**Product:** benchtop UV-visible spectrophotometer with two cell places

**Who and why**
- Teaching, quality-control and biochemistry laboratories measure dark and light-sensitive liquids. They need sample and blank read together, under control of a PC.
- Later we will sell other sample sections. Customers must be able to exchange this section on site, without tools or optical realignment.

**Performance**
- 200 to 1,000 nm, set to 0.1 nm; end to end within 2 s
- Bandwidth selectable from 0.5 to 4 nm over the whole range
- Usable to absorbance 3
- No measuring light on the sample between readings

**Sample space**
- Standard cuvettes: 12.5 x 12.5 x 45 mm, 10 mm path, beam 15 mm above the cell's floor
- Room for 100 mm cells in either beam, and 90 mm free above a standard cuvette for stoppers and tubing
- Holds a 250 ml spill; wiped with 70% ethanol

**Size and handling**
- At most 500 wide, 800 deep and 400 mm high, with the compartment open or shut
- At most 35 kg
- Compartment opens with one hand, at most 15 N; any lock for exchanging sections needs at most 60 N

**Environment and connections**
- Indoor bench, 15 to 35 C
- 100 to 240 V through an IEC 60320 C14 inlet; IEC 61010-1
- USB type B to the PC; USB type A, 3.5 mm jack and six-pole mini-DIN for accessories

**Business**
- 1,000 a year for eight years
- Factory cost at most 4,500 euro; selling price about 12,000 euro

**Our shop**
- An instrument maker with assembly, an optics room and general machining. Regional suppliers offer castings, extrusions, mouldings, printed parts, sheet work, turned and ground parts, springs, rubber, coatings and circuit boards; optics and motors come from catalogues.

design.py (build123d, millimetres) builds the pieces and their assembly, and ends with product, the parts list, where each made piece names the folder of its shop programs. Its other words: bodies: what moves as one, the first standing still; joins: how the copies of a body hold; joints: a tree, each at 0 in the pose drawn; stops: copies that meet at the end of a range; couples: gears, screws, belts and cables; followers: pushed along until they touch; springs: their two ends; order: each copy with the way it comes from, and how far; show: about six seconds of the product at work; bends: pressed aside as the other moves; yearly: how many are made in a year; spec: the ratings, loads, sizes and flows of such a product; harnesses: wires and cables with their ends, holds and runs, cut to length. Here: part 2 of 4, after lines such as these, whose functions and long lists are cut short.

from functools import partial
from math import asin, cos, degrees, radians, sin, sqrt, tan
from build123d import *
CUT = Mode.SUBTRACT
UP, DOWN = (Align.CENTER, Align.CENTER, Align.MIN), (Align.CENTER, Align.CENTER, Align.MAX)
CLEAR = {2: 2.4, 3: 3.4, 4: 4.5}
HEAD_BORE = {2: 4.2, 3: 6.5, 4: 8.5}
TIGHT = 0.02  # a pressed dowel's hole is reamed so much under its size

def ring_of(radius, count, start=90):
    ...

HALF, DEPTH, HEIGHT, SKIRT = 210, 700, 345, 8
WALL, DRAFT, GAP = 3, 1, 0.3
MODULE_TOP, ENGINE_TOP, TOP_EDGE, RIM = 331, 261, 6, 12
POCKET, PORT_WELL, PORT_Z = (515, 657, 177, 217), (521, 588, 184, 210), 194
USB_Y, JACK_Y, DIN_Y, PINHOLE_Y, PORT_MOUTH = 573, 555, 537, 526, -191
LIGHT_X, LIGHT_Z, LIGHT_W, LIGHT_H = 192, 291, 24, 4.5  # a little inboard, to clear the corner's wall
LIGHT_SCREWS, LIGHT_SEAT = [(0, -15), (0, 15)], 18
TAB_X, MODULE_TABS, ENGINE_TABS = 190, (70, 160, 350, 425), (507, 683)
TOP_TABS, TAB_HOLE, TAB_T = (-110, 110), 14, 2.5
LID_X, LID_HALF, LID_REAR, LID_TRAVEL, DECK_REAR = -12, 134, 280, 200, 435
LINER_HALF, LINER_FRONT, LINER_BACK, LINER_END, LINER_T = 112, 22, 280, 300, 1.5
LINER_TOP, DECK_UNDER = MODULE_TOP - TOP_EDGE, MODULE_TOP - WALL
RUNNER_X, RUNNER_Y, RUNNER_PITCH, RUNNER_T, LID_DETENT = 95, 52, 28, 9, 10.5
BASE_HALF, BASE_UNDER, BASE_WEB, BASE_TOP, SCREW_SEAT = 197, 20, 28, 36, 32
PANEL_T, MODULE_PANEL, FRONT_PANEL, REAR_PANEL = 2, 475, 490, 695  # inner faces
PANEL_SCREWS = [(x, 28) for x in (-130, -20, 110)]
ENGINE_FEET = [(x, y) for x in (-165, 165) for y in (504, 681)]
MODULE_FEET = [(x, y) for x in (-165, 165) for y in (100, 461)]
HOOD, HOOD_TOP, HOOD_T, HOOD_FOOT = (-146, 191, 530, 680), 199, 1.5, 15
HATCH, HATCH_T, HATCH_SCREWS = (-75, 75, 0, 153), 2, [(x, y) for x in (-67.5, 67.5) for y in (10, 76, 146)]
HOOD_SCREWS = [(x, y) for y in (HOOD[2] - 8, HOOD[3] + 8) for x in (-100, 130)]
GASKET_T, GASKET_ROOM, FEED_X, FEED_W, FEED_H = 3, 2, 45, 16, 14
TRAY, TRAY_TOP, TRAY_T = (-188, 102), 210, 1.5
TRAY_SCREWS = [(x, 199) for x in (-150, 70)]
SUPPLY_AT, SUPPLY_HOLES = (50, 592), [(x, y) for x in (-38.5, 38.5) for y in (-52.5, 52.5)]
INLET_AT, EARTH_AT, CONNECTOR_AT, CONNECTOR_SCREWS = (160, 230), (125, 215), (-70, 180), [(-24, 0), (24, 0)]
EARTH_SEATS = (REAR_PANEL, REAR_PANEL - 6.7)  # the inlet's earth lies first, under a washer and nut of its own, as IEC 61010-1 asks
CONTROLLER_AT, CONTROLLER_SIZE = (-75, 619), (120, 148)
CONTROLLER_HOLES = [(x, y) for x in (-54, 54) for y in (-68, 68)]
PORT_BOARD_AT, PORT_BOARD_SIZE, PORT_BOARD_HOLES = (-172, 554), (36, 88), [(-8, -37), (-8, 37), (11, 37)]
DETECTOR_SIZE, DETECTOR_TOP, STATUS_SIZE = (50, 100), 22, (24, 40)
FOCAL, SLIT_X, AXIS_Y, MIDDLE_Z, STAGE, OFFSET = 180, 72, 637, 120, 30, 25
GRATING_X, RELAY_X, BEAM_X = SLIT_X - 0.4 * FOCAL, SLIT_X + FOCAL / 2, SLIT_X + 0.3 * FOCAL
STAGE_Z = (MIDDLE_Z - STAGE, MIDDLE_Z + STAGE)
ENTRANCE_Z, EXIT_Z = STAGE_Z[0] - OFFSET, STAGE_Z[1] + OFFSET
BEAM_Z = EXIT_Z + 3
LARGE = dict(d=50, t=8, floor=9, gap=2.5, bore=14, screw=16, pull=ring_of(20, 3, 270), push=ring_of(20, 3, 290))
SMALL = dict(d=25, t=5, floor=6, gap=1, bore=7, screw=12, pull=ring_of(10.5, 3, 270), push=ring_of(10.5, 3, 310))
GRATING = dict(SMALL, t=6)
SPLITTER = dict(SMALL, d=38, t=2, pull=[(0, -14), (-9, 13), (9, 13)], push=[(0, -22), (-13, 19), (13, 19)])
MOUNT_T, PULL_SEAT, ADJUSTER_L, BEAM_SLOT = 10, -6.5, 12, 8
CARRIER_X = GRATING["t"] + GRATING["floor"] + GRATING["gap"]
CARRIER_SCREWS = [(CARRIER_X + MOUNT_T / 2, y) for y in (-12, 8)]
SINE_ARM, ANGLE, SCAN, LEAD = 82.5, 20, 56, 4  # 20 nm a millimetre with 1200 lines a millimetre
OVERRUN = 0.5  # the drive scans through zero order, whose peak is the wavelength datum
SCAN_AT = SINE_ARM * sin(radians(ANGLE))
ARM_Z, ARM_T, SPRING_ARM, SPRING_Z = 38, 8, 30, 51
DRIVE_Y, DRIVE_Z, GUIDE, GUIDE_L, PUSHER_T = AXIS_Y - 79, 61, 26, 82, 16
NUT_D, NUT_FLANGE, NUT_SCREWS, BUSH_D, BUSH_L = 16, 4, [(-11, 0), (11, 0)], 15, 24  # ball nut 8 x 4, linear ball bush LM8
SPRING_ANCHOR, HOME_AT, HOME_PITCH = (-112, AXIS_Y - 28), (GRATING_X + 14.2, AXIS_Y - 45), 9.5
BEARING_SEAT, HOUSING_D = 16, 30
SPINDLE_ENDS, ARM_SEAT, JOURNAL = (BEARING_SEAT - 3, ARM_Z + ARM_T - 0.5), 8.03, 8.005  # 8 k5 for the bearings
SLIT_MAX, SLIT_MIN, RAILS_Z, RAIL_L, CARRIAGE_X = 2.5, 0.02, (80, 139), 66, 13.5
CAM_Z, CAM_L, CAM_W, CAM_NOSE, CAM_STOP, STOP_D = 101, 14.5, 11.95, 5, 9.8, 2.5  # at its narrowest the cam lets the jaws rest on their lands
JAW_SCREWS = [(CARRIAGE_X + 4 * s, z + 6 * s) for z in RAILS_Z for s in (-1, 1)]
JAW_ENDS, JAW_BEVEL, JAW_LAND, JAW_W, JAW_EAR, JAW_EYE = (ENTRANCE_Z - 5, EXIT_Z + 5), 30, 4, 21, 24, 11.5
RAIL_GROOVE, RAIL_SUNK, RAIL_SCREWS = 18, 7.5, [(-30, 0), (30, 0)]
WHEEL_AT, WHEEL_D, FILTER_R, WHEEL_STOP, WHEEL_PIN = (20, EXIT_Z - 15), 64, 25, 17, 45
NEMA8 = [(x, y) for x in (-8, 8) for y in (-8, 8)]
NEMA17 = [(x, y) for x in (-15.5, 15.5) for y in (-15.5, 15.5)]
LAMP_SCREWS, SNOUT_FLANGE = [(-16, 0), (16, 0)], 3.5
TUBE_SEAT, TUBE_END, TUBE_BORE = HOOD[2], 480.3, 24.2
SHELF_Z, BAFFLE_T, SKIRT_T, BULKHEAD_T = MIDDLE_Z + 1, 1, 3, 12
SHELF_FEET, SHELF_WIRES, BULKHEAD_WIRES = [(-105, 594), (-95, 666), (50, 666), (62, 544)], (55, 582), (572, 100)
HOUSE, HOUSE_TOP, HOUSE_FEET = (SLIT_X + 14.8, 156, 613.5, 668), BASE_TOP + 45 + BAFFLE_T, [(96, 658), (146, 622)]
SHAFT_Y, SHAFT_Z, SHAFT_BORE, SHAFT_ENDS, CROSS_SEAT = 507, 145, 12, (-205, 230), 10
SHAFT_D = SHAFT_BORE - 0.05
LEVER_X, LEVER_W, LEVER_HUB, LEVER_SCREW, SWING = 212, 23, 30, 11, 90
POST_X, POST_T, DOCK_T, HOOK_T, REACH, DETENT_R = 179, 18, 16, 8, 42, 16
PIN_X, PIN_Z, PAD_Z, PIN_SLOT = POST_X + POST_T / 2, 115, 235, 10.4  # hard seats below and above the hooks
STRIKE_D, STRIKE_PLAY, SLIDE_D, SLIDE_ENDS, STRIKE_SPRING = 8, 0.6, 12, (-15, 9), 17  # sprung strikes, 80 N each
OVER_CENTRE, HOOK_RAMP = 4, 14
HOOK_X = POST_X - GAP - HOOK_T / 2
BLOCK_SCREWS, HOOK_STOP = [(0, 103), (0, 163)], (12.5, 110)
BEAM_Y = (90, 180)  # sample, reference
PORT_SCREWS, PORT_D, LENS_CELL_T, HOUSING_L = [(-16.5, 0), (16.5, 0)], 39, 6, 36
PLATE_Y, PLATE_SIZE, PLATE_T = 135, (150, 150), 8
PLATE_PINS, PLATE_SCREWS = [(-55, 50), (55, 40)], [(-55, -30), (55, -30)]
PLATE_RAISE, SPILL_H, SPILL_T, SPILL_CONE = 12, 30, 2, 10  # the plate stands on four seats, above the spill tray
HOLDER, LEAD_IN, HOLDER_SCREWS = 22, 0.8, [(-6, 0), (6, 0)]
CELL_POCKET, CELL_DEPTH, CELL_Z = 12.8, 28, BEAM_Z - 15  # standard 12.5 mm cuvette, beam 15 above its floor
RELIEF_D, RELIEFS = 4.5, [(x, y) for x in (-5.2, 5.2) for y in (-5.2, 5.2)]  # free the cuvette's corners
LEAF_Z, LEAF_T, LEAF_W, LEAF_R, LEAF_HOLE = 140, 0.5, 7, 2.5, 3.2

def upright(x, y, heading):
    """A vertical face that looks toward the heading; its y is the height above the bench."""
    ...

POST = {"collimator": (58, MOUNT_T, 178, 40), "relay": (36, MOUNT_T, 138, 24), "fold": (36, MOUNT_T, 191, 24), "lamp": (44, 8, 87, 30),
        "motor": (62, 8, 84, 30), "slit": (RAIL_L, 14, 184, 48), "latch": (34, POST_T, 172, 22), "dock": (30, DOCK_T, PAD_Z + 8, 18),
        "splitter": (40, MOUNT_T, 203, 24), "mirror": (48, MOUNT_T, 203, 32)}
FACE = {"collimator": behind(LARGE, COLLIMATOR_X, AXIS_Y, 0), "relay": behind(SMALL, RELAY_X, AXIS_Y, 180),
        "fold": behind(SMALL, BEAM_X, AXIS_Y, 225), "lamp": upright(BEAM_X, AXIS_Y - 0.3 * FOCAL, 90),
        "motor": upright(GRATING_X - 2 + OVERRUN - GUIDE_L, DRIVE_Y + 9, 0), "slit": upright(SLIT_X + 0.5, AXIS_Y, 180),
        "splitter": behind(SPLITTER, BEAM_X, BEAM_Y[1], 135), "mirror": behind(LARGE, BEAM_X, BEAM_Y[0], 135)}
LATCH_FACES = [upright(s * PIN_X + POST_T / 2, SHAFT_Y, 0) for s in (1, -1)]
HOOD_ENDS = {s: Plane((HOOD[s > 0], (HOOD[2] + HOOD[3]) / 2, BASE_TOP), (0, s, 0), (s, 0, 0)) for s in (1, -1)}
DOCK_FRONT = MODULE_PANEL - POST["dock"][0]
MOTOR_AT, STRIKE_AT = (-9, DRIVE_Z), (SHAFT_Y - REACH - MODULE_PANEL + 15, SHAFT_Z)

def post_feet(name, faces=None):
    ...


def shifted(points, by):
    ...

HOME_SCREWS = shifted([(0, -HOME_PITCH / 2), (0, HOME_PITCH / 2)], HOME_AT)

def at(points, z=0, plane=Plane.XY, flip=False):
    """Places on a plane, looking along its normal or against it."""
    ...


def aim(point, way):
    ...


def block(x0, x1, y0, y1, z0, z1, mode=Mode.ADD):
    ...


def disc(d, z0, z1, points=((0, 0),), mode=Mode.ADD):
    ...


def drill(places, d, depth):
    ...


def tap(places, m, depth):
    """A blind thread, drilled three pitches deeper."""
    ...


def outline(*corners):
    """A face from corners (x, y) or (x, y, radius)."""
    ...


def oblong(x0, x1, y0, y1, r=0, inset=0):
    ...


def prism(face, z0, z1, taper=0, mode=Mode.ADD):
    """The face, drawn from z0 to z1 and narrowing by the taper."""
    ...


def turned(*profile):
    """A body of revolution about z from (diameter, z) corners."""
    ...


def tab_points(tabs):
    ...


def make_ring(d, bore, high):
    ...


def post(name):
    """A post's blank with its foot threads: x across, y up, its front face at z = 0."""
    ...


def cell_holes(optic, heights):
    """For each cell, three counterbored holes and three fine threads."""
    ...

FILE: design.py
def make_grating_cell():
    """The grating is bonded against the ledge; a bar in the side hole rolls its grooves upright before the screws are locked."""
    half, floor = GRATING["d"] / 2, GRATING["floor"]
    with BuildPart() as cell:
        block(-half - 1, half + 1, -half - 2, half + 1, 0, floor)
        block(-half - 1, half + 1, -half - 2, -half, floor, floor + 2)
        disc(3, 0, floor, GRATING["pull"], CUT)
        drill([aim((half + 1, -3, floor / 2), (1, 0, 0))], 2.5, 8)
    return cell.part


def make_lamp_post():
    with BuildPart() as part:
        post("lamp")
        drill(at([(0, ENTRANCE_Z)]), 22, 8)
        drill(at(shifted(LAMP_SCREWS, (0, ENTRANCE_Z))), 3.8, 8)  # oversize, to centre the arc
    return part.part


def make_motor_post():
    with BuildPart() as part:
        post("motor")
        drill(at([MOTOR_AT]), 22.1, 8)  # NEMA 17
        drill(at(shifted(NEMA17, MOTOR_AT)), CLEAR[3], 8)
        drill(at(shifted([(GUIDE, 0)], MOTOR_AT)), CLEAR[4], 8)
    return part.part


def make_slit_block():
    with BuildPart() as part:
        post("slit")
        for z in RAILS_Z:
            block(-40, 40, z - RAIL_GROOVE / 2, z + RAIL_GROOVE / 2, -RAIL_SUNK, 0, CUT)
            drill(at(shifted(RAIL_SCREWS, (0, z))), 2, 14)
        drill(at([(0, CAM_Z - CAM_STOP)]) + at(shifted([(0, WHEEL_STOP)], WHEEL_AT), -14, flip=True), STOP_D - TIGHT, 5)  # home stops
        drill(at([(0, z) for z in (ENTRANCE_Z, STAGE_Z[0] + OFFSET, STAGE_Z[1] - OFFSET, EXIT_Z)]), 4.5, 14)
        prism(Pos(0, CAM_Z) * oblong(-10.5, 10.5, -10.5, 10.5, 3.5), -14, -6.2, mode=CUT)  # NEMA 8, from behind
        drill(at(shifted(NEMA8, (0, CAM_Z))), HEAD_BORE[2], 2.2)
        prism(Pos(*WHEEL_AT) * oblong(-10.5, 10.5, -10.5, 10.5, 3.5), 0, -10, mode=CUT)  # NEMA 8, from the front
        for centre in ((0, CAM_Z), WHEEL_AT):
            drill(at([centre]), 15.1, 14)
            drill(at(shifted(NEMA8, centre)), CLEAR[2], 14)
    return part.part


def make_slit_cam():
    """An oval of four arcs, whose lift starts gently at the narrow end."""
    nose, rise = CAM_L / 2 - CAM_NOSE, CAM_W / 2 - CAM_NOSE
    back = (nose ** 2 - rise ** 2) / (2 * rise)
    with BuildPart() as cam:
        with BuildSketch() as oval:
            for s, mode in ((1, Mode.ADD), (-1, Mode.INTERSECT)):
                with Locations(Location((0, s * back), 90 * s)):
                    Circle(CAM_W / 2 + back, mode=mode)
            fillet(oval.vertices(), CAM_NOSE)
        extrude(amount=8)
        disc(4.02, 0, 8, mode=CUT)
        drill([aim((0, 7, 5), (0, 1, 0))], 3, 7)
    return cam.part


def make_grating_carrier():
    """Both grating cells stand on its face, z = 0; the beams pass through its notches."""
    land = 15.5
    corners = [(18, ARM_Z + ARM_T), (18, STAGE_Z[1] + land), (-14, STAGE_Z[1] + land)]
    for top, low in ((STAGE_Z[1] - land, STAGE_Z[0] + land), (STAGE_Z[0] - land, ENTRANCE_Z - 5)):
        corners += [(-14, top), (7, top, 5.5), (7, low, 5.5), (-14, low)]
    with BuildPart() as carrier:
        prism(outline(*corners, (-14, ARM_Z + ARM_T)), -MOUNT_T, 0)
        tap([aim((-y, ARM_Z + ARM_T, -MOUNT_T / 2), (0, -1, 0)) for _, y in CARRIER_SCREWS], 3, 8)
        cell_holes(GRATING, STAGE_Z)
    return carrier.part


def make_sine_arm():
    tip = -SINE_ARM - 6
    with BuildPart() as arm:
        prism(outline((-6, tip, 5), (6, tip, 5), (6, -20, 6), (24, -20, 4), (24, 16, 4), (-12, 16, 8), (-12, -12, 8), (-6, -22, 8)), 0, ARM_T)
        for d, y in ((8, 0), (3, -SPRING_ARM), (4 - TIGHT, -SINE_ARM)):
            disc(d, 0, ARM_T, [(0, y)], CUT)
        disc(CLEAR[3], 0, ARM_T, CARRIER_SCREWS, CUT)
        disc(HEAD_BORE[3], 0, 3.2, CARRIER_SCREWS, CUT)
    return arm.part


def make_pusher():
    """Its flat face, z = 0, bears on the sine arm's pin."""
    with BuildPart() as pusher:
        prism(oblong(-15, GUIDE + 10, -13, 13, 2), -PUSHER_T, 0)
        prism(oblong(GUIDE - 10, GUIDE + 10, -10, 10, 2), SCAN - GUIDE_L, -PUSHER_T)
        drill(at([(0, 0)]), NUT_D + 0.2, PUSHER_T)
        drill(at(NUT_SCREWS), 3, PUSHER_T)
        drill(at([(GUIDE, 0)]), 9, GUIDE_L)
        drill(at([(GUIDE, 0)], SCAN - GUIDE_L, flip=True), BUSH_D - TIGHT, BUSH_L)  # the press takes out the bush's play
    return pusher.part


def make_latch_post(slotted=False):
    """The post beside the beam locates its dock pin in a hole; the other has a slot, which takes up the error in pitch."""
    front = FRONT_PANEL - SHAFT_Y
    mouth = Plane((front, PIN_Z, -POST_T / 2), (0, 0, 1), (-1, 0, 0))
    with BuildPart() as part:
        post("latch")
        prism(outline((front, 160), (-front, 160), (-front, POST["latch"][2]), (front + 12, POST["latch"][2], 8), (front + 12, PAD_Z + 8), (front, PAD_Z + 8)), -POST_T, 0)
        for d, points in ((SHAFT_BORE + 1, [(0, SHAFT_Z)]), (8, [(0, SHAFT_Z - DETENT_R)]), (5 - TIGHT, [HOOK_STOP]), (4, BLOCK_SCREWS)):
            drill(at(points), d, POST_T)
        if slotted:
            with BuildSketch(mouth):
                SlotOverall(PIN_SLOT, 8)
            extrude(amount=-15, mode=CUT)
        else:
            drill([mouth.location], 8, 34)
    return part.part


def make_dock_post():
    with BuildPart() as part:
        post("dock")
        with BuildSketch(), Locations(STRIKE_AT):  # the slot's ends stop the strike pin
            SlotOverall(STRIKE_D + 2 * STRIKE_PLAY, STRIKE_D + 0.1)
        extrude(amount=-DOCK_T, mode=CUT)
        for z, d, deep in ((PIN_Z, 8, 30), (PAD_Z, 8, 30), (SHAFT_Z, 7.5, 30), (SHAFT_Z, SLIDE_D, 27)):
            drill([aim((15, z, -DOCK_T / 2), (1, 0, 0))], d, deep)
    return part.part


def make_bearing_block():
    with BuildPart() as part:
        prism(oblong(-16, 16, 96, 170, 2), 0, 9)
        disc(SHAFT_BORE + 0.1, 0, 9, [(0, SHAFT_Z)], CUT)
        disc(CLEAR[4], 0, 9, BLOCK_SCREWS, CUT)
        disc(HEAD_BORE[4], 4.5, 9, BLOCK_SCREWS, CUT)
    return part.part


def make_hook():
    """Its greased ramp draws the strike pin back against the spring, and passes dead centre just before the stop."""
    seat, over = -REACH - STRIKE_D / 2, tan(radians(OVER_CENTRE))
    knee = seat + 11.5 * over
    tip = knee + 12.5 * tan(radians(HOOK_RAMP))
    with BuildPart() as hook:
        prism(outline((12, CROSS_SEAT, 6), (seat + 14, CROSS_SEAT, 4), (seat + 9, 2, 4), (seat + 9, -4, 3.5), (seat - 4 * over, -4, 3.5), (knee, 11.5, 55), (tip, 24, 1.5),
                      (tip - 5, 25, 1.5), (seat - 8, 8, 8), (seat - 8, -10, 5), (-24, -10, 6), (-11, -21, 8), (6, -21, 4), (12, -8, 6)), -HOOK_T / 2, HOOK_T / 2)
        drill(at([(0, 0)], HOOK_T / 2), SHAFT_BORE, HOOK_T)
        drill(at([(0, -DETENT_R), (-DETENT_R, 0)], HOOK_T / 2), 3.5, HOOK_T)  # detents: locked, open
        drill([aim((0, CROSS_SEAT, 0), (0, 1, 0))], 4.1, 32)  # the cross screw bears on both sides of the shaft
    return hook.part


def make_lever():
    with BuildPart() as lever:
        prism(outline((-4, -71, 8), (-13, -86, 3.5), (-6, -92, 3.5), (4, -74, 10), (4, -19, 6), (11, -9), (-11, -9), (-4, -19, 6)), 4, LEVER_W)
        disc(LEVER_HUB, 0, LEVER_W)
        disc(SHAFT_BORE, 0, 19, mode=CUT)
        drill([aim((LEVER_HUB / 2, 0, LEVER_SCREW), (1, 0, 0))], 4.1, LEVER_HUB / 2 + CROSS_SEAT + 1)  # cross screw
        drill([aim((LEVER_HUB / 2, 0, LEVER_SCREW), (1, 0, 0))], 7.5, LEVER_HUB / 2 - CROSS_SEAT)
    return lever.part


def make_latch_shaft():
    with BuildPart() as shaft:
        disc(SHAFT_D, *SHAFT_ENDS)
        drill([aim((0, 7, s * HOOK_X), (0, 1, 0)) for s in (-1, 1)] + [aim((7, 0, LEVER_X + LEVER_SCREW), (1, 0, 0))], 4, 14)
    return shaft.part


HOLDER_FEET = [p for y in BEAM_Y for p in shifted(HOLDER_SCREWS, (0, y - PLATE_Y))]


def make_accessory_plate():
    with BuildPart() as plate:
        with BuildSketch():
            RectangleRounded(*PLATE_SIZE, 10)
        extrude(amount=PLATE_T)
        disc(6.1, 0, PLATE_T, PLATE_PINS, CUT)
        disc(CLEAR[4], 0, PLATE_T, PLATE_SCREWS + HOLDER_FEET, CUT)
        disc(HEAD_BORE[4], 0, 4.5, HOLDER_FEET, CUT)
    return plate.part


def make_cell_holder():
    """The pocket's floor is z = 0."""
    half, wall, foot = HOLDER / 2, CELL_POCKET / 2, BASE_TOP + PLATE_RAISE + PLATE_T - CELL_Z
    with BuildPart() as holder:
        block(-half, half, -half, half, foot, CELL_DEPTH)
        prism(oblong(-wall, wall, -wall, wall, 3), 0, CELL_DEPTH, mode=CUT)
        chamfer(holder.faces().sort_by(Axis.Z)[-1].inner_wires()[0].edges(), LEAD_IN)
        drill(at(RELIEFS, CELL_DEPTH), RELIEF_D, CELL_DEPTH)
        drill([aim((half, 0, BEAM_Z - CELL_Z), (1, 0, 0))], 5.5, HOLDER)
        with BuildSketch(Plane.XZ.offset(half)):  # slot for the leaf spring
            with Locations((0, 13)):
                RectangleRounded(8, 24, 2.5)
        extrude(amount=wall - half - 1, mode=CUT)
        tap([aim((0, -half, LEAF_Z - CELL_Z), (0, -1, 0))], 3, 7)
        tap(at(HOLDER_SCREWS, foot, flip=True), 4, 10)
    return holder.part


# ---------------------------------------------------------------- turned pieces

def make_spindle(stock=0):
    (low, top), seat, tight = SPINDLE_ENDS, JOURNAL + stock, ARM_SEAT + stock
    with BuildPart() as spindle:
        turned((0, low), (seat - 0.6, low), (seat, low + 0.5), (seat, BEARING_SEAT - 0.8), (6, BEARING_SEAT - 0.8), (6, BEARING_SEAT), (seat, BEARING_SEAT),
               (seat, BASE_TOP), (11.5, BASE_TOP), (11.5, ARM_Z), (tight, ARM_Z), (tight, top - 0.5), (tight - 0.6, top), (0, top))
    return spindle.part


def make_bearing_housing():  # for two 608 bearings
    low, top, spigot = BEARING_SEAT - 4, BASE_TOP + 1.5, HOUSING_D - 0.03
    with BuildPart() as housing:
        turned((18, low), (HOUSING_D - 1, low), (HOUSING_D - 1, BASE_WEB - 2), (spigot, BASE_WEB), (spigot, BASE_TOP), (34, BASE_TOP), (34, top),
               (23, top), (22.02, top - 1), (22.02, BEARING_SEAT), (18, BEARING_SEAT))
    return housing.part


def make_bearing_spacer():
    return make_ring(21.8, 18, 4.8)


def make_inner_spacer():
    return make_ring(11.5, 8.2, 6)


def spring_post(neck):
    """Pressed in below z = 0; the spring's hook lies in its neck."""
    with BuildPart(mode=Mode.PRIVATE) as pin:
        turned((0, -6), (2.6, -6), (3.03, -5.5), (3.03, 0), (5, 0), (5, neck - 0.55), (3, neck - 0.55), (3, neck + 0.55), (5, neck + 0.55), (5, neck + 2), (0, neck + 2))
    return pin.part


def make_arm_post():
    return spring_post(SPRING_Z - ARM_Z - ARM_T)


def make_anchor_post():
    return spring_post(SPRING_Z - BASE_TOP)


def mirror_cell(mirror):
    with BuildPart(mode=Mode.PRIVATE) as cell:
        add(make_ring(mirror["d"] + 4, mirror["bore"], mirror["floor"] + 3))
        disc(mirror["d"] + 0.2, mirror["floor"], mirror["floor"] + 3, mode=CUT)
        disc(3, 0, mirror["floor"], mirror["pull"], CUT)
    return cell.part


def make_large_mirror_cell():
    return mirror_cell(LARGE)


def make_small_mirror_cell():
    return mirror_cell(SMALL)


FILTERS = ring_of(FILTER_R, 4, 180 - degrees(asin((EXIT_Z - WHEEL_AT[1]) / FILTER_R)))[:3]  # the fourth place is the shutter
WHEEL_DOG = ring_of(WHEEL_STOP, 1, 90 + WHEEL_PIN)


def make_filter_wheel():
    with BuildPart() as wheel:
        turned((4.02, 0), (WHEEL_D, 0), (WHEEL_D, -3), (14, -3), (14, -9), (4.02, -9))
        drill(at(FILTERS), 7.5, 3)
        drill(at(WHEEL_DOG), STOP_D - TIGHT, 3)
        drill(at(FILTERS, -3, flip=True), 10.2, 2)
        drill([aim((0, 7, -6), (0, 1, 0))], 3, 7)
    return wheel.part


def make_lamp_snout():
    """Lets out only the light that the source mirror takes."""
    with BuildPart() as snout:
        turned((21, 0), (40, 0), (40, SNOUT_FLANGE), (25, SNOUT_FLANGE), (25, 10), (14, 16), (14, 30), (7, 30), (7, 8), (21, 8))
        disc(CLEAR[3], 0, SNOUT_FLANGE, LAMP_SCREWS, CUT)
    return snout.part


def make_port_tube():
    long = TUBE_SEAT - TUBE_END
    with BuildPart() as tube:
        turned((18, -6), (23, -6), (23.9, -5.5), (23.9, 0), (29.5, 0), (29.5, long), (22.2, long), (22.2, long - 2), (18, long - 2))
    return tube.part


def stud(shank, *profile):
    """Pressed into a reamed 8 mm hole below z = 0."""
    return make_turned((0, -shank), (7.4, -shank), (8.04, 1 - shank), (8.04, 0), *profile)


COLLAR = FRONT_PANEL - MODULE_PANEL  # the hard seats between the halves


def make_dock_pin():
    return stud(14, (13, 0), (13, COLLAR), (7.94, COLLAR), (7.94, COLLAR + 8), (4, COLLAR + 14), (0, COLLAR + 14))


def make_dock_pad():
    return stud(14, (13, 0), (13, COLLAR - 1), (11, COLLAR), (0, COLLAR))


def make_plate_pin():
    """Its long nose finds the plate's hole from 2 mm aside."""
    return stud(8, (12, 0), (12, PLATE_RAISE), (6, PLATE_RAISE), (6, PLATE_RAISE + 2), (2, PLATE_RAISE + 7.5), (0, PLATE_RAISE + 7.5))


def make_plate_seat(blank=False):
    with BuildPart() as seat:
        add(stud(8, (12, 0), (12, PLATE_RAISE), (0, PLATE_RAISE)))
        if not blank:
            tap(at(O, PLATE_RAISE), 4, 10)
    return seat.part


def make_strike_slide(blank=False):
    """Carries the strike pin at z = 0; the spring sits on its tail."""
    (low, top), d, tail = SLIDE_ENDS, SLIDE_D - 0.06, DOCK_FRONT - STRIKE_SPRING - SHAFT_Y + REACH
    with BuildPart() as slide:
        turned((0, tail), (7, tail), (7, low), (d, low), (d, top - 0.5), (d - 1, top), (0, top))
        if not blank:
            drill([aim((d / 2, 0, 0), (1, 0, 0))], STRIKE_D - TIGHT, d)
            tap(at(O, tail, flip=True), 4, 9)
    return slide.part


def make_lens_cell():
    with BuildPart() as cell:
        add(make_ring(PORT_D, 22, LENS_CELL_T))
        disc(25.2, 0, 4, mode=CUT)
        disc(3, 0, LENS_CELL_T, PORT_SCREWS, CUT)
    return cell.part


def make_detector_housing():
    with BuildPart() as housing:
        add(make_ring(PORT_D, 22, HOUSING_L))
        disc(25.2, 0, 7, mode=CUT)
        tap(at(PORT_SCREWS, 0, flip=True) + at(PORT_SCREWS, HOUSING_L), 3, 7)
    return housing.part


# ---------------------------------------------------------------- glass, springs and boards

def make_window():
    return make_ring(22, 0, 2)


TABLE = Location((GRATING_X, AXIS_Y, 0), (0, 0, -ANGLE))
ARM_EYE, ANCHOR_EYE = (TABLE * Pos(0, -SPRING_ARM, SPRING_Z)).position, Vector(*SPRING_ANCHOR, SPRING_Z)
PULL = (ARM_EYE - ANCHOR_EYE).normalized()
ARM_SPRING = (ANCHOR_EYE + PULL * 2.5, ARM_EYE - PULL * 2.5)
JAW_SPRING = [FACE["slit"].from_local_coords((s * (JAW_EAR + 1), CAM_Z, JAW_EYE + 0.5)) for s in (1, -1)]


def make_arm_spring():
    return make_ring(7, 5.4, (ARM_SPRING[1] - ARM_SPRING[0]).length)


def make_jaw_spring():
    return make_ring(4, 3.2, 2 * (JAW_EAR + 1))


def make_strike_spring():
    return make_ring(11, 7.4, STRIKE_SPRING)


def board(size, holes, top=None):
    with BuildPart(mode=Mode.PRIVATE) as card:
        top = top or size[1] / 2
        block(-size[0] / 2, size[0] / 2, top - size[1], top, 0, 1.6)
        disc(3.2, 0, 1.6, holes, CUT)
    return card.part


def make_controller():
    return board(CONTROLLER_SIZE, CONTROLLER_HOLES)


def make_port_board():
    return board(PORT_BOARD_SIZE, PORT_BOARD_HOLES)


def make_detector_board():
    return board(DETECTOR_SIZE, PORT_SCREWS, DETECTOR_TOP)


def make_status_board():
    return board(STATUS_SIZE, LIGHT_SCREWS)


# ---------------------------------------------------------------- bought parts

def make_cap_screw(m, long):  # ISO 4762
    with BuildPart() as screw:
        head = {2: 3.8, 3: 5.5, 4: 7, 5: 8.5}[m]
        turned((0, -long), (0.76 * m, -long), (m, 0.12 * m - long), (m, 0), (head, 0), (head, m), (0, m))
        prism(outline(*ring_of(0.45 * m, 6)), m, m / 2, mode=CUT)
    return screw.part


def make_button_screw(m, long):  # ISO 7380
    with BuildPart() as screw:
        turned((0, -long), (m, -long), (m, 0), (1.9 * m, 0), (1.75 * m, 0.22 * m), (0.9 * m, 0.55 * m), (0, 0.55 * m))
        prism(outline(*ring_of(0.37 * m, 6)), m, 0.2 * m, mode=CUT)
    return screw.part


def make_turned(*profile):
    with BuildPart() as part:
        turned(*profile)
    return part.part


def make_tapping_screw(long):  # ST 2.9
    return make_turned((0, -long), (0.6, -long), (2.9, 2.3 - long), (2.9, 0), (5.5, 0), (5.5, 1.4), (3.6, 2.4), (0, 2.4))


def make_dowel(d, long):  # ISO 2338
    return make_turned((0, 0), (0.8 * d, 0), (d, d / 10), (d, long - d / 10), (0.8 * d, long), (0, long))


def make_lock_nut():  # ISO 10511 M4
    with BuildPart() as nut:
        prism(outline(*ring_of(4.04, 6, 0)), 0, 3.5)
        disc(6.6, 3.5, 5)
        disc(4, 0, 5, mode=CUT)
    return nut.part


def make_pillar(long):  # hexagon standoff M4, male and female
    with BuildPart() as pillar:
        prism(outline(*ring_of(4.04, 6, 0)), 0, long)
        disc(4, -8, 0)
        disc(4, long - 10, long, mode=CUT)
    return pillar.part


def make_e_clip():  # DIN 6799, 6
    with BuildPart() as clip:
        add(make_ring(12, 6, 0.7))
        block(0, 6, -2.6, 2.6, 0, 0.7, CUT)
    return clip.part


def make_thumb_screw():
    with BuildPart() as screw:
        turned((0, -16), (4, -16), (4, 0), (8, 0), (8, 6), (16, 6), (16, 9.5), (0, 9.5))
        with Locations((0, 0, 6)), PolarLocations(8, 24):
            Box(0.6, 0.6, 3.5, rotation=(0, 0, 45), align=UP, mode=CUT)
    return screw.part


def make_plunger(m, long, ball):
    return make_turned((0, -long), (m, -long), (m, 0), (ball + 0.1, 0), (ball + 0.1, -0.6 * long), (0, -0.6 * long))


def make_concave_mirror(mirror, radius):
    sag = radius - sqrt(radius ** 2 - mirror["d"] ** 2 / 4)
    with BuildPart() as glass:
        with BuildSketch(Plane.XZ):
            Rectangle(mirror["d"] / 2, mirror["t"] + sag, align=Align.MIN)
            with Locations((0, mirror["t"] + radius)):
                Circle(radius, mode=CUT)
        revolve()
    return glass.part


def make_lens(focal, thick):  # plano-convex fused silica, 25 across
    radius = 0.46 * focal
    with BuildPart() as lens:
        with BuildSketch(Plane.XZ):
            Rectangle(12.5, thick + 1, align=Align.MIN)
            with Locations((0, thick - radius)):
                Circle(radius, mode=Mode.INTERSECT)
        revolve()
    return lens.part


def make_motor(side, long, pilot, boss, shaft, holes, m, deep):
    with BuildPart() as motor:
        Box(side, side, long, align=DOWN)
        chamfer(motor.edges().filter_by(Axis.Z), side / 10)
        disc(pilot, 0, boss)
        disc(shaft + 0.1, -5, boss, mode=CUT)
        drill(at(holes), m, deep)
    return motor.part


def make_lead_nut():
    with BuildPart() as nut:
        turned((8.1, -15), (NUT_D, -15), (NUT_D, 0), (28, 0), (28, NUT_FLANGE), (8.1, NUT_FLANGE))
        disc(CLEAR[3], 0, NUT_FLANGE, ring_of(NUT_SCREWS[1][0], 4), CUT)
    return nut.part


def make_rail():
    with BuildPart() as rail:
        Box(RAIL_L, 7, 4.8, align=UP)
        for s in (-1, 1):
            block(-35, 35, s * 2.9, s * 3.5, 2.4, 3.8, CUT)
        disc(CLEAR[2], 0, 5, RAIL_SCREWS, CUT)
        disc(HEAD_BORE[2], 2.5, 5, RAIL_SCREWS, CUT)
    return rail.part


def make_carriage():
    with BuildPart() as carriage:
        block(-11.25, 11.25, -8.5, 8.5, 1.5, 8)
        for half, z0, z1 in ((3.55, 1.5, 2.45), (2.95, 2.45, 3.75), (3.55, 3.75, 4.85)):
            block(-12, 12, -half, half, z0, z1, CUT)
        drill(at([(x, y) for x in (-4, 4) for y in (-6, 6)], 8), 2, 2.5)
    return carriage.part


def make_lamp():
    with BuildPart() as lamp:
        Box(42, 42, 37, align=DOWN)
        disc(20, 0, 14)
        drill(at(LAMP_SCREWS), 3, 6)
    return lamp.part


def make_height_slit():  # crosses the entrance slit, whose height would widen the band
    with BuildPart() as foil:
        disc(9.5, 0, 0.1)
        Box(3, 0.2, 1, mode=CUT)
    return foil.part


def make_home_switch():
    with BuildPart() as switch:
        block(-9.9, 9.9, -2.9, 7.3, 0, 6.4)
        for x in (-8, 0.8, 8):
            block(x - 0.25, x + 0.25, -9.3, -2.9, 1.6, 4.8)
        disc(2.35, 0, 6.4, [(-HOME_PITCH / 2, 0), (HOME_PITCH / 2, 0)], CUT)
        drill([aim((-2.5, 7.3, 3.2), (0, 1, 0))], 2.1, 3.5)
    return switch.part


def make_supply():
    with BuildPart() as supply:
        block(-48.5, 48.5, -64.5, 47.5, 0, 30)
        block(-48.5, 48.5, 47.5, 64.5, 0, 4)
        block(-22, 46, 47.5, 62.5, 0, 17)  # terminal strip
        disc(6.6, 17, 19.5, [(40.75 - 9.5 * k, 56) for k in range(7)])
        drill(at(SUPPLY_HOLES, flip=True), 3, 3)
    return supply.part


INLET_TABS = {"L": (-7, -15.5), "N": (7, -15.5), "E": (0, -11.5), "1": (-4, 10.5), "2": (4, 10.5), "1a": (-4, 17.5), "2a": (4, 17.5)}


def make_inlet():  # IEC 60320 C14; the drawer with its 5 x 20 fuse, T 2.5 A, is left plain
    with BuildPart() as inlet:
        prism(oblong(-15.5, 15.5, -25.75, 25.75, 2), 0, 3)
        prism(oblong(-13.55, 13.55, -23.55, 23.55, 2.3), -24, 0)
        prism(Pos(0, -13.5) * outline((-12.3, -8.3), (12.3, -8.3), (12.3, 3.3), (7.3, 8.3), (-7.3, 8.3), (-12.3, 3.3)), 3, -13.5, mode=CUT)
        with Locations(*at([INLET_TABS[k] for k in "LNE"], -14)):
            Box(2, 4, 15.5, align=UP)
        with Locations(*at(INLET_TABS.values(), -24)):
            Box(0.8, 4.8, 8, align=DOWN)
        block(-9.6, 9.6, 7.5, 20.5, -6, 3, CUT)
        with BuildSketch(Plane.XZ):  # snaps
            Polygon((13.25, -PANEL_T - 7), (14.5, -PANEL_T - 0.1), (13.25, -PANEL_T - 0.1), align=None)
            mirror(about=Plane.YZ)
        extrude(amount=4, both=True)
    return inlet.part


def make_rocker():
    with BuildPart() as rocker:
        extrude(Plane.XZ * outline((-8.8, 3.2), (-8.2, -3), (8.2, -3), (8.8, 3.2), (0, 1.8)), 6.3, both=True)
    return rocker.part


def make_connector(socket):
    with BuildPart() as half:
        block(-29, 29, -7, 7, -5, 0)
        if socket:
            block(-18, 18, -5.5, 5.5, 0, 10)
            block(-16.2, 16.2, -3.7, 3.7, 3, 10, CUT)
        else:
            block(-16, 16, -3.5, 3.5, 0, COLLAR - 4)  # ends 1 short of the socket's floor
            chamfer(half.faces().sort_by(Axis.Z)[-1].edges(), 1.5)
        drill(at(CONNECTOR_SCREWS), 3, 5)
    return half.part


def make_jack():  # 3.5 mm
    with BuildPart() as jack:
        block(-6, 6, 0, 5, 3, 14)
        disc(4.9, 0, 3, [(0, 2.5)])
        disc(3.6, 0, 13, [(0, 2.5)], CUT)
    return jack.part


def make_round_socket():  # mini-DIN, 6 poles
    with BuildPart() as socket:
        block(-7, 7, -6.5, 6.5, 0, 13)
        add(make_ring(9.6, 7.4, 7), mode=CUT)
        disc(1.1, 0, 7, ring_of(2.7, 6, 0), CUT)
        block(-0.8, 0.8, -0.5, 1.5, 0, 7, CUT)
    return socket.part


def make_cuvette():
    with BuildPart() as cuvette:
        Box(12.5, 12.5, 45, align=UP)
        block(-5, 5, -5, 5, 1.25, 45, CUT)
    return cuvette.part


def make_edge_strip():
    with BuildPart() as strip:
        block(-58, 58, -0.8, 3, -TRAY_T - 0.8, 0.8)
        block(-58, 58, 0, 3, -TRAY_T, 0, CUT)
    return strip.part

def make_tie_mount():
    with BuildPart() as mount:
        Box(13, 13, 1, align=UP)
        Box(8, 5, 4, align=UP)
        block(-2, 2, -3, 3, 1, 2.8, CUT)
    return mount.part


# ---------------------------------------------------------------- places, in the order of assembly

PLACES, BODIES, JOINS = {}, {"engine": []}, []
ABOVE, BELOW, FRONT, REAR, LEFT, RIGHT = (0, 0, 1), (0, 0, -1), (0, -1, 0), (0, 1, 0), (-1, 0, 0), (1, 0, 0)
O = [(0, 0)]


def put(body, piece, places, way=None, travel=20, **joined):
    """One step: copies of a piece come in along their own axis, or from the given way."""
    places = [getattr(p, "location", p) for p in (places if isinstance(places, list) else [places])]
    before = len(PLACES.setdefault(piece, []))
    names = [f"{piece}-{before + k + 1}" for k in range(len(places))]
    PLACES[piece] += places
    BODIES.setdefault(body, []).extend(names)
    JOINS.extend([name, host, how] for how, host in joined.items() for name in names)
    if isinstance(way, list):
        return {"put": names, "path": way}
    return {"put": names, "from": tuple(way or places[0].z_axis.direction), "travel": travel}


def unit(*parts):
    return {**parts[0], "put": [name for part in parts for name in part["put"]]}


def group(name, way, travel, *steps):
    move = {"path": way} if isinstance(way, list) else {"from": way, "travel": travel}
    return [{"group": name, "steps": list(steps)}, {"put": ["@" + name], **move}]


def forward(points, y):
    return at(points, -y, Plane.XZ)


def rearward(points, y):
    return at(points, -y, Plane.XZ, True)


def hung(side):
    """A side cover comes in low and is pushed up into the top cover's groove."""
    return [(0, 0, -WALL), (side * 40, 0, 0)]


def stood(body, name, *steps, way=ABOVE):
    """A post is built up on the bench, stood on the base and screwed from below."""
    return [*group(name, way, 200, *steps), put(body, "Cap screw M4x12", at(post_feet(name), SCREW_SEAT, flip=True), travel=30)]


def mounted(body, face, cell, glass, *heights):
    """A cell is set on the adjusters and locked there by the screws, then its optic is bonded in."""
    optic, steps = {"Large mirror cell": LARGE, "Small mirror cell": SMALL, "Grating cell": GRATING, "Splitter cell": SPLITTER}[cell], []
    for z in heights:
        seat = put(body, cell, at([(0, z)], optic["gap"], face))
        steps += [put(body, "Adjuster", at(shifted(optic["push"], (0, z)), optic["gap"] - ADJUSTER_L, face, True)), seat,
                  put(body, f"Cap screw M3x{optic['screw']}", at(shifted(optic["pull"], (0, z)), PULL_SEAT, face, True)),
                  put(body, glass, at([(0, z)], optic["gap"] + optic["floor"], face), glue=seat["put"][0])]
    return steps


def tab_screws(body, tabs):
    return [put(body, "Large washer", at(tab_points(tabs), BASE_UNDER - 2, flip=True)), put(body, "Button screw M4x12", at(tab_points(tabs), BASE_UNDER - 3, flip=True))]


def feet(body, points):
    return [put(body, "Foot", at(points, BASE_UNDER, flip=True)), put(body, "Cap screw M5x16", at(points, BASE_UNDER - 5.6, flip=True), travel=35)]


def tie_mounts(body, host, *names):
    return put(body, "Tie mount", [TIES[name] for name in names], glue=host)


def cuvette_place(y):
    return Pos(LID_X, y + (CELL_POCKET - 12.5) / 2, CELL_Z)


engine, module = partial(put, "engine"), partial(put, "module")
SLIT, MOTOR, CARRIER = FACE["slit"], FACE["motor"], Plane(TABLE * upright(CARRIER_X, 0, 180).location)
SPINDLE = [(GRATING_X, AXIS_Y)]
PUSHER_AT = GUIDE_L - OVERRUN - SCAN_AT
HOME = Location((*HOME_AT, BASE_TOP), (0, 0, 90))
SHAFT = Plane((0, SHAFT_Y, SHAFT_Z), REAR, RIGHT)
INLET = Plane((INLET_AT[0], REAR_PANEL + PANEL_T, INLET_AT[1]), ABOVE, REAR)
WALLS = {s: Plane.YZ.offset(LID_X + s * LINER_HALF) for s in (1, -1)}
PORTS = [(y, BEAM_Z) for y in BEAM_Y]
PORT_FIXINGS = [p for port in PORTS for p in shifted(PORT_SCREWS, port)]
PLATE = Plane((LID_X, PLATE_Y, BASE_TOP + PLATE_RAISE))
LID = Plane((LID_X, 0, 0))
LATCH_POSTS = ("Latch post", "Slotted latch post")
LIGHT = [(LIGHT_X, LIGHT_Z)]
DETENT = (LID_X + RUNNER_X + LID_DETENT, RUNNER_Y, DECK_UNDER - GAP)
CONTROLLER_Z, DETECTOR_X = TRAY_TOP - TRAY_T + 8, -LINER_T - HOUSING_L - 1.6
TIES = {name: Plane(*place) for name, place in {  # place, way of the wires, way off the face
    "motor": ((GRATING_X - 99, DRIVE_Y - 8, DRIVE_Z + 21.15), RIGHT, ABOVE), "inside": ((FEED_X, 548, BASE_TOP), REAR, ABOVE), "outside": ((10, 505, BASE_TOP), LEFT, ABOVE),
    "mains": ((SUPPLY_AT[0] + 48.5, 630, 228), REAR, RIGHT),
    "rear": ((-110, 400, BASE_TOP), FRONT, ABOVE), "middle": ((-159, 225, BASE_TOP), FRONT, ABOVE), "front": ((-159, 130, BASE_TOP), FRONT, ABOVE),
    "panel": ((60, MODULE_PANEL, 270), RIGHT, FRONT), "corner": ((LID_X + LINER_HALF + LINER_T, 270, 270), FRONT, RIGHT),
    "wall": ((LID_X + LINER_HALF + LINER_T, 130, 270), FRONT, RIGHT)}.items()}

ENGINE_STEPS = [
    engine("Engine base", Pos()), *feet("engine", ENGINE_FEET),
    engine("Anchor post", Pos(*SPRING_ANCHOR, BASE_TOP), press="Engine base-1"), engine("Bearing housing", at(SPINDLE), travel=30, glue="Engine base-1"),
    *group("grating table", ABOVE, 60,  # each bearing is pressed on by its inner ring; the outer rings then slide into the housing
           put("gratings", "Sine arm", TABLE * Pos(0, 0, ARM_Z)),
           put("gratings", "Spindle", TABLE, BELOW, press="Sine arm-1"),
           put("gratings", "Arm pin", TABLE * Pos(0, -SINE_ARM, ARM_Z), press="Sine arm-1"),
           put("gratings", "Arm post", TABLE * Pos(0, -SPRING_ARM, ARM_Z + ARM_T), press="Sine arm-1"),
           unit(put("gratings", "Bearing inner ring", at(SPINDLE, BASE_TOP - 7), BELOW, 30, press="Spindle-1"), engine("Bearing outer ring", at(SPINDLE, BASE_TOP - 7))),
           put("gratings", "Inner spacer", at(SPINDLE, BEARING_SEAT + 7), BELOW),
           engine("Wave washer", at(SPINDLE, BEARING_SEAT + 11.8), BELOW), engine("Bearing spacer", at(SPINDLE, BEARING_SEAT + 7), BELOW),
           unit(put("gratings", "Bearing inner ring", at(SPINDLE, BEARING_SEAT), BELOW, press="Spindle-1"), engine("Bearing outer ring", at(SPINDLE, BEARING_SEAT), glue="Bearing housing-1")),
           put("gratings", "E-clip", TABLE * Pos(0, 0, BEARING_SEAT - 0.7), CARRIER.z_dir, snap="Spindle-1"),
           put("gratings", "Grating carrier", CARRIER, ABOVE),
           put("gratings", "Cap screw M3x12", at(CARRIER_SCREWS, ARM_Z + 3.2, Plane(TABLE), True)),
           *mounted("gratings", CARRIER, "Grating cell", "Grating", STAGE_Z[0])),
    unit(engine("Home switch", HOME), put("home plunger", "Home switch plunger", HOME * aim((-2.5, 5.4, 3.2), REAR))),
    engine("Cap screw M2x12", at(HOME_SCREWS, BASE_TOP + 6.4)),
    *stood("engine", "motor", engine("Motor post", MOTOR),
           unit(engine("Wavelength motor", at([MOTOR_AT], -8, MOTOR), LEFT, 110), put("lead screw", "Lead screw", at([MOTOR_AT], -12, MOTOR))),
           engine("Cap screw M3x12", at(shifted(NEMA17, MOTOR_AT), 0, MOTOR)),
           engine("Guide rod", at(shifted([MOTOR_AT], (GUIDE, 0)), 0, MOTOR)),
           engine("Cap screw M4x16", at(shifted([MOTOR_AT], (GUIDE, 0)), -8, MOTOR, True)),
           put("pusher", "Lead nut", at([MOTOR_AT], PUSHER_AT - PUSHER_T, MOTOR, True), RIGHT, 70),
           *group("pusher", RIGHT, 70, put("pusher", "Pusher", at([MOTOR_AT], PUSHER_AT, MOTOR)),
                  put("pusher", "Guide bush", at(shifted([MOTOR_AT], (GUIDE, 0)), PUSHER_AT + SCAN - GUIDE_L, MOTOR), LEFT, 30, press="Pusher-1")),
           put("pusher", "Cap screw M3x12", at(shifted(NUT_SCREWS, MOTOR_AT), PUSHER_AT - PUSHER_T - NUT_FLANGE, MOTOR, True), travel=14),
           engine("Stop washer", at(shifted([MOTOR_AT], (GUIDE, 0)), GUIDE_L, MOTOR)),
           engine("Button screw M4x8", at(shifted([MOTOR_AT], (GUIDE, 0)), GUIDE_L + 1, MOTOR))),
    engine("Arm spring", aim(ARM_SPRING[0], PULL), ABOVE),
    engine("Shelf pillar", at(SHELF_FEET, BASE_TOP)),
    *group("shelf", ABOVE, 60, engine("Stage shelf", Pos(0, 0, SHELF_Z)), engine("Shelf skirt", Pos(0, 0, SHELF_Z - SKIRT_T), BELOW, glue="Stage shelf-1")),
    engine("Button screw M4x8", at(SHELF_FEET, SHELF_Z + BAFFLE_T)), *mounted("gratings", CARRIER, "Grating cell", "Grating", STAGE_Z[1]),
    *stood("engine", "collimator", engine("Collimator post", FACE["collimator"]), *mounted("engine", FACE["collimator"], "Large mirror cell", "Collimator", *STAGE_Z), way=LEFT),
    *stood("engine", "slit", engine("Slit block", SLIT), engine("Height slit", at([(0, ENTRANCE_Z)], 0, SLIT), glue="Slit block-1"),
           engine("Cam stop", at([(0, CAM_Z - CAM_STOP)], -4.5, SLIT), press="Slit block-1"),
           engine("Wheel stop", at(shifted([(0, WHEEL_STOP)], WHEEL_AT), -10.5, SLIT, True), press="Slit block-1"),
           unit(engine("Small motor", at([(0, CAM_Z)], -6.2, SLIT), RIGHT, 30), put("slit cam", "Small motor shaft", at([(0, CAM_Z)], -10.2, SLIT))),
           engine("Cap screw M2x6", at(shifted(NEMA8, (0, CAM_Z)), -2.2, SLIT)),
           unit(engine("Small motor", at([WHEEL_AT], -10, SLIT, True), LEFT, 30), put("filter wheel", "Small motor shaft", at([WHEEL_AT], -6, SLIT, True))),
           engine("Cap screw M2x6", at(shifted(NEMA8, WHEEL_AT), -14, SLIT, True)),
           put("slit cam", "Slit cam", at([(0, CAM_Z)], GAP, SLIT)),
           *group("wheel", RIGHT, 20, put("filter wheel", "Filter wheel", at([WHEEL_AT], -17, SLIT)),
                  put("filter wheel", "Wheel stop", at(shifted(WHEEL_DOG, WHEEL_AT), -20.5, SLIT), press="Filter wheel-1")),
           put("filter wheel", "Set screw", at([WHEEL_AT], -17, SLIT)[0] * aim((0, 6, -6), REAR), travel=8),
           *[step for z in RAILS_Z for step in (
               unit(engine("Slit rail", at([(0, z)], -RAIL_SUNK, SLIT)), put("front jaw", "Slit carriage", at([(CARRIAGE_X, z)], -RAIL_SUNK, SLIT)),
                    put("rear jaw", "Slit carriage", at([(-CARRIAGE_X, z)], -RAIL_SUNK, SLIT))),
               engine("Cap screw M2x6", at(shifted(RAIL_SCREWS, (0, z)), -5, SLIT)))],
           put("front jaw", "Front jaw", at(O, 0.5, SLIT)), put("front jaw", "Cap screw M2x3", at(JAW_SCREWS, 1.5, SLIT)),
           put("rear jaw", "Rear jaw", at(O, 0.5, SLIT)), put("rear jaw", "Cap screw M2x3", at([(-x, z) for x, z in JAW_SCREWS], 1.5, SLIT)),
           put("slit cam", "Cap screw M3x6", at([(0, CAM_Z)], GAP, SLIT)[0] * aim((0, 8, 5), REAR), travel=8),  # its head meets the stop
           engine("Jaw spring", aim(JAW_SPRING[0], REAR), LEFT),
           put("filter wheel", "Ultraviolet filter", at(shifted(FILTERS[:1], WHEEL_AT), -18, SLIT, True), glue="Filter wheel-1"),
           put("filter wheel", "Orange filter", at(shifted(FILTERS[1:2], WHEEL_AT), -18, SLIT, True), glue="Filter wheel-1"), way=RIGHT),
    engine("Bulkhead", Plane.YZ.offset(SLIT.origin.X), ABOVE, 170, glue="Slit block-1"),
    engine("House pillar", at(HOUSE_FEET, BASE_TOP)), engine("Lamp house", Pos(0, 0, HOUSE_TOP), RIGHT, 80), engine("Button screw M4x8", at(HOUSE_FEET, HOUSE_TOP)),
    *stood("engine", "fold", engine("Fold post", FACE["fold"]), *mounted("engine", FACE["fold"], "Small mirror cell", "Source mirror", ENTRANCE_Z),
           *mounted("engine", FACE["fold"], "Small mirror cell", "Exit mirror", EXIT_Z), way=tuple(-FACE["fold"].z_dir)),
    *stood("engine", "relay", engine("Relay post", FACE["relay"]), *mounted("engine", FACE["relay"], "Small mirror cell", "Relay mirror", MIDDLE_Z)),
    *stood("engine", "lamp", engine("Lamp post", FACE["lamp"]), engine("Flash lamp", at([(0, ENTRANCE_Z)], -8, FACE["lamp"]), FRONT),
           engine("Lamp snout", at([(0, ENTRANCE_Z)], 0, FACE["lamp"])),
           engine("Cap screw M3x16", at(shifted(LAMP_SCREWS, (0, ENTRANCE_Z)), SNOUT_FLANGE, FACE["lamp"]))),
    tie_mounts("engine", "Wavelength motor-1", "motor"), tie_mounts("engine", "Engine base-1", "inside", "outside"),
    engine("Cable seal", forward([(FEED_X, BASE_TOP)], HOOD[2] + 3.75), ABOVE, glue="Engine base-1"),
    *group("hood", ABOVE, 170, engine("Optics hood", Pos(0, 0, HOOD_TOP)),
           engine("Hood front", forward(O, HOOD[2] + HOOD_T), weld="Optics hood-1"), engine("Hood rear", forward(O, HOOD[3] - HOOD_T), REAR, weld="Optics hood-1"),
           *[engine("Clinch nut", at(HATCH_SCREWS, -HOOD_T, wall, True), press="Optics hood-1") for wall in HOOD_ENDS.values()]),
    engine("Button screw M4x8", at(HOOD_SCREWS, BASE_TOP + HOOD_T)),
    *group("latch", FRONT, 80, put("latch", "Latch shaft", SHAFT),
           *[step for k, s in enumerate((1, -1)) for step in (
               put("latch", "Hook", at(O, s * HOOK_X, SHAFT), (s, 0, 0), 70), put("latch", "Cap screw M4x20", Pos(s * HOOK_X, SHAFT_Y, SHAFT_Z + CROSS_SEAT), travel=25),
               engine(LATCH_POSTS[k], LATCH_FACES[k], (s, 0, 0), 70),
               engine("Stop pin", aim((s * BASE_HALF, SHAFT_Y + HOOK_STOP[0], HOOK_STOP[1]), (-s, 0, 0)), travel=25, press=LATCH_POSTS[k] + "-1"),
               unit(engine("Latch plunger", aim((s * POST_X, SHAFT_Y, SHAFT_Z - DETENT_R), (-s, 0, 0)), (s, 0, 0)),
                    put(f"latch ball {k + 1}", "Latch plunger ball", Pos(s * (POST_X + 1.12), SHAFT_Y, SHAFT_Z - DETENT_R))),
               engine("Bearing block", upright(s * BASE_HALF, SHAFT_Y, 180 * k), travel=40),
               engine("Cap screw M4x12", at(BLOCK_SCREWS, 4.5, upright(s * BASE_HALF, SHAFT_Y, 180 * k))))]),
    engine("Cap screw M4x12", at(post_feet("latch", LATCH_FACES), SCREW_SEAT, flip=True), travel=30),
    *group("front panel", FRONT, 80, engine("Engine front panel", forward(O, FRONT_PANEL)),
           engine("Clinch nut", rearward([(x, ENGINE_TOP - TAB_HOLE) for x in TOP_TABS], FRONT_PANEL), press="Engine front panel-1"),
           engine("Dock socket", forward([CONNECTOR_AT], FRONT_PANEL), REAR),
           engine("Button screw M3x6", forward(shifted(CONNECTOR_SCREWS, CONNECTOR_AT), FRONT_PANEL - PANEL_T))),
    engine("Button screw M4x8", forward(PANEL_SCREWS, FRONT_PANEL - PANEL_T)),
    engine("Port tube", forward([(BEAM_X, BEAM_Z)], TUBE_SEAT), travel=60, glue="Hood front-1"),
    engine("Window", forward([(BEAM_X, BEAM_Z)], TUBE_END + 2), glue="Port tube-1"),
    *group("electronics", [(0, 0, 15), (0, 20, 0), (0, 0, 60)], 0, engine("Tray", Pos(0, 0, TRAY_TOP)),
           engine("Clinch nut", rearward(TRAY_SCREWS, FRONT_PANEL + TRAY_T), press="Tray-1"),
           engine("Clinch nut", forward(TRAY_SCREWS, REAR_PANEL - TRAY_T), press="Tray-1"),
           engine("Short standoff", at(shifted(CONTROLLER_HOLES, CONTROLLER_AT), TRAY_TOP - TRAY_T), BELOW, press="Tray-1"),
           engine("Long standoff", at(shifted(PORT_BOARD_HOLES, PORT_BOARD_AT), TRAY_TOP, flip=True), ABOVE, press="Tray-1"),
           engine("Edge strip", Pos(-60, 524, TRAY_TOP), FRONT, glue="Tray-1"),
           engine("Power supply", Pos(*SUPPLY_AT, TRAY_TOP)), tie_mounts("engine", "Power supply-1", "mains"),
           engine("Washer M3", at(shifted(SUPPLY_HOLES, SUPPLY_AT), TRAY_TOP - TRAY_T, flip=True)),  # screws may enter the supply by 2 at most
           engine("Button screw M3x4", at(shifted(SUPPLY_HOLES, SUPPLY_AT), TRAY_TOP - TRAY_T - 0.5, flip=True)),
           engine("Controller", Pos(*CONTROLLER_AT, CONTROLLER_Z)),
           engine("Button screw M3x6", at(shifted(CONTROLLER_HOLES, CONTROLLER_AT), CONTROLLER_Z + 1.6)),
           *group("ports", BELOW, 30, engine("Port board", Pos(*PORT_BOARD_AT, PORT_Z - 1.6)),
                  engine("Jack", at([(JACK_Y, PORT_Z)], PORT_MOUTH, Plane.YZ), ABOVE, solder="Port board-1"),
                  engine("Round socket", at([(DIN_Y, PORT_Z + 6.5)], PORT_MOUTH, Plane.YZ), ABOVE, solder="Port board-1")),
           engine("Button screw M3x6", at(shifted(PORT_BOARD_HOLES, PORT_BOARD_AT), PORT_Z - 1.6, flip=True))),
    engine("Button screw M3x6", forward(TRAY_SCREWS, FRONT_PANEL - PANEL_T)),
    *group("rear panel", REAR, 60, engine("Engine rear panel", forward(O, REAR_PANEL + PANEL_T)),
           engine("Clinch nut", forward([(x, ENGINE_TOP - TAB_HOLE) for x in TOP_TABS], REAR_PANEL), press="Engine rear panel-1"),
           engine("Earth stud", forward([EARTH_AT], REAR_PANEL + PANEL_T), REAR, press="Engine rear panel-1"),
           unit(engine("Mains inlet", INLET, travel=40, snap="Engine rear panel-1"), put("rocker", "Mains rocker", INLET.location * Location((0, 14, 2), (0, -9, 0))))),
    engine("Button screw M4x8", rearward(PANEL_SCREWS, REAR_PANEL + PANEL_T)), engine("Button screw M3x6", rearward(TRAY_SCREWS, REAR_PANEL + PANEL_T)),
    *[step for y in EARTH_SEATS for step in (  # paint is masked here and under the panels' screws
        engine("Earth washer", forward([EARTH_AT], y - 0.8)), engine("Earth nut", forward([EARTH_AT], y - 1.7)))],
    *[step for k, (s, wall) in enumerate(HOOD_ENDS.items()) for step in (  # the optics are aligned by the lamp's own light before the hatches go on
        *group(f"hatch {k + 1}", (s, 0, 0), 60, engine("Hatch", at(O, GASKET_ROOM, wall)), engine("Hatch gasket", at(O, GASKET_ROOM - GASKET_T, wall), (-s, 0, 0), glue=f"Hatch-{k + 1}")),
        engine("Button screw M3x10", at(HATCH_SCREWS, GASKET_ROOM + HATCH_T, wall)))],
    engine("Engine top", Pos(0, 0, ENGINE_TOP), travel=30),
    engine("Button screw M3x6", forward([(x, ENGINE_TOP - TAB_HOLE) for x in TOP_TABS], FRONT_PANEL - PANEL_T - TAB_T)),
    engine("Button screw M3x6", rearward([(x, ENGINE_TOP - TAB_HOLE) for x in TOP_TABS], REAR_PANEL + PANEL_T + TAB_T)),
    engine("Engine right cover", Plane.YZ.offset(HALF), hung(1)), engine("Engine left cover", Plane.YZ.offset(-HALF), hung(-1)),
    *tab_screws("engine", ENGINE_TABS),
    put("latch", "Lever", at(O, LEVER_X, SHAFT), travel=30), put("latch", "Cap screw M4x20", rearward([(LEVER_X + LEVER_SCREW, SHAFT_Z)], SHAFT_Y + CROSS_SEAT), travel=30)]

MODULE_STEPS = [
    module("Module base", Pos()), *feet("module", MODULE_FEET),
    module("Plate pin", at(PLATE_PINS, -PLATE_RAISE, PLATE), press="Module base-1"), module("Plate seat", at(PLATE_SCREWS, -PLATE_RAISE, PLATE), press="Module base-1"),
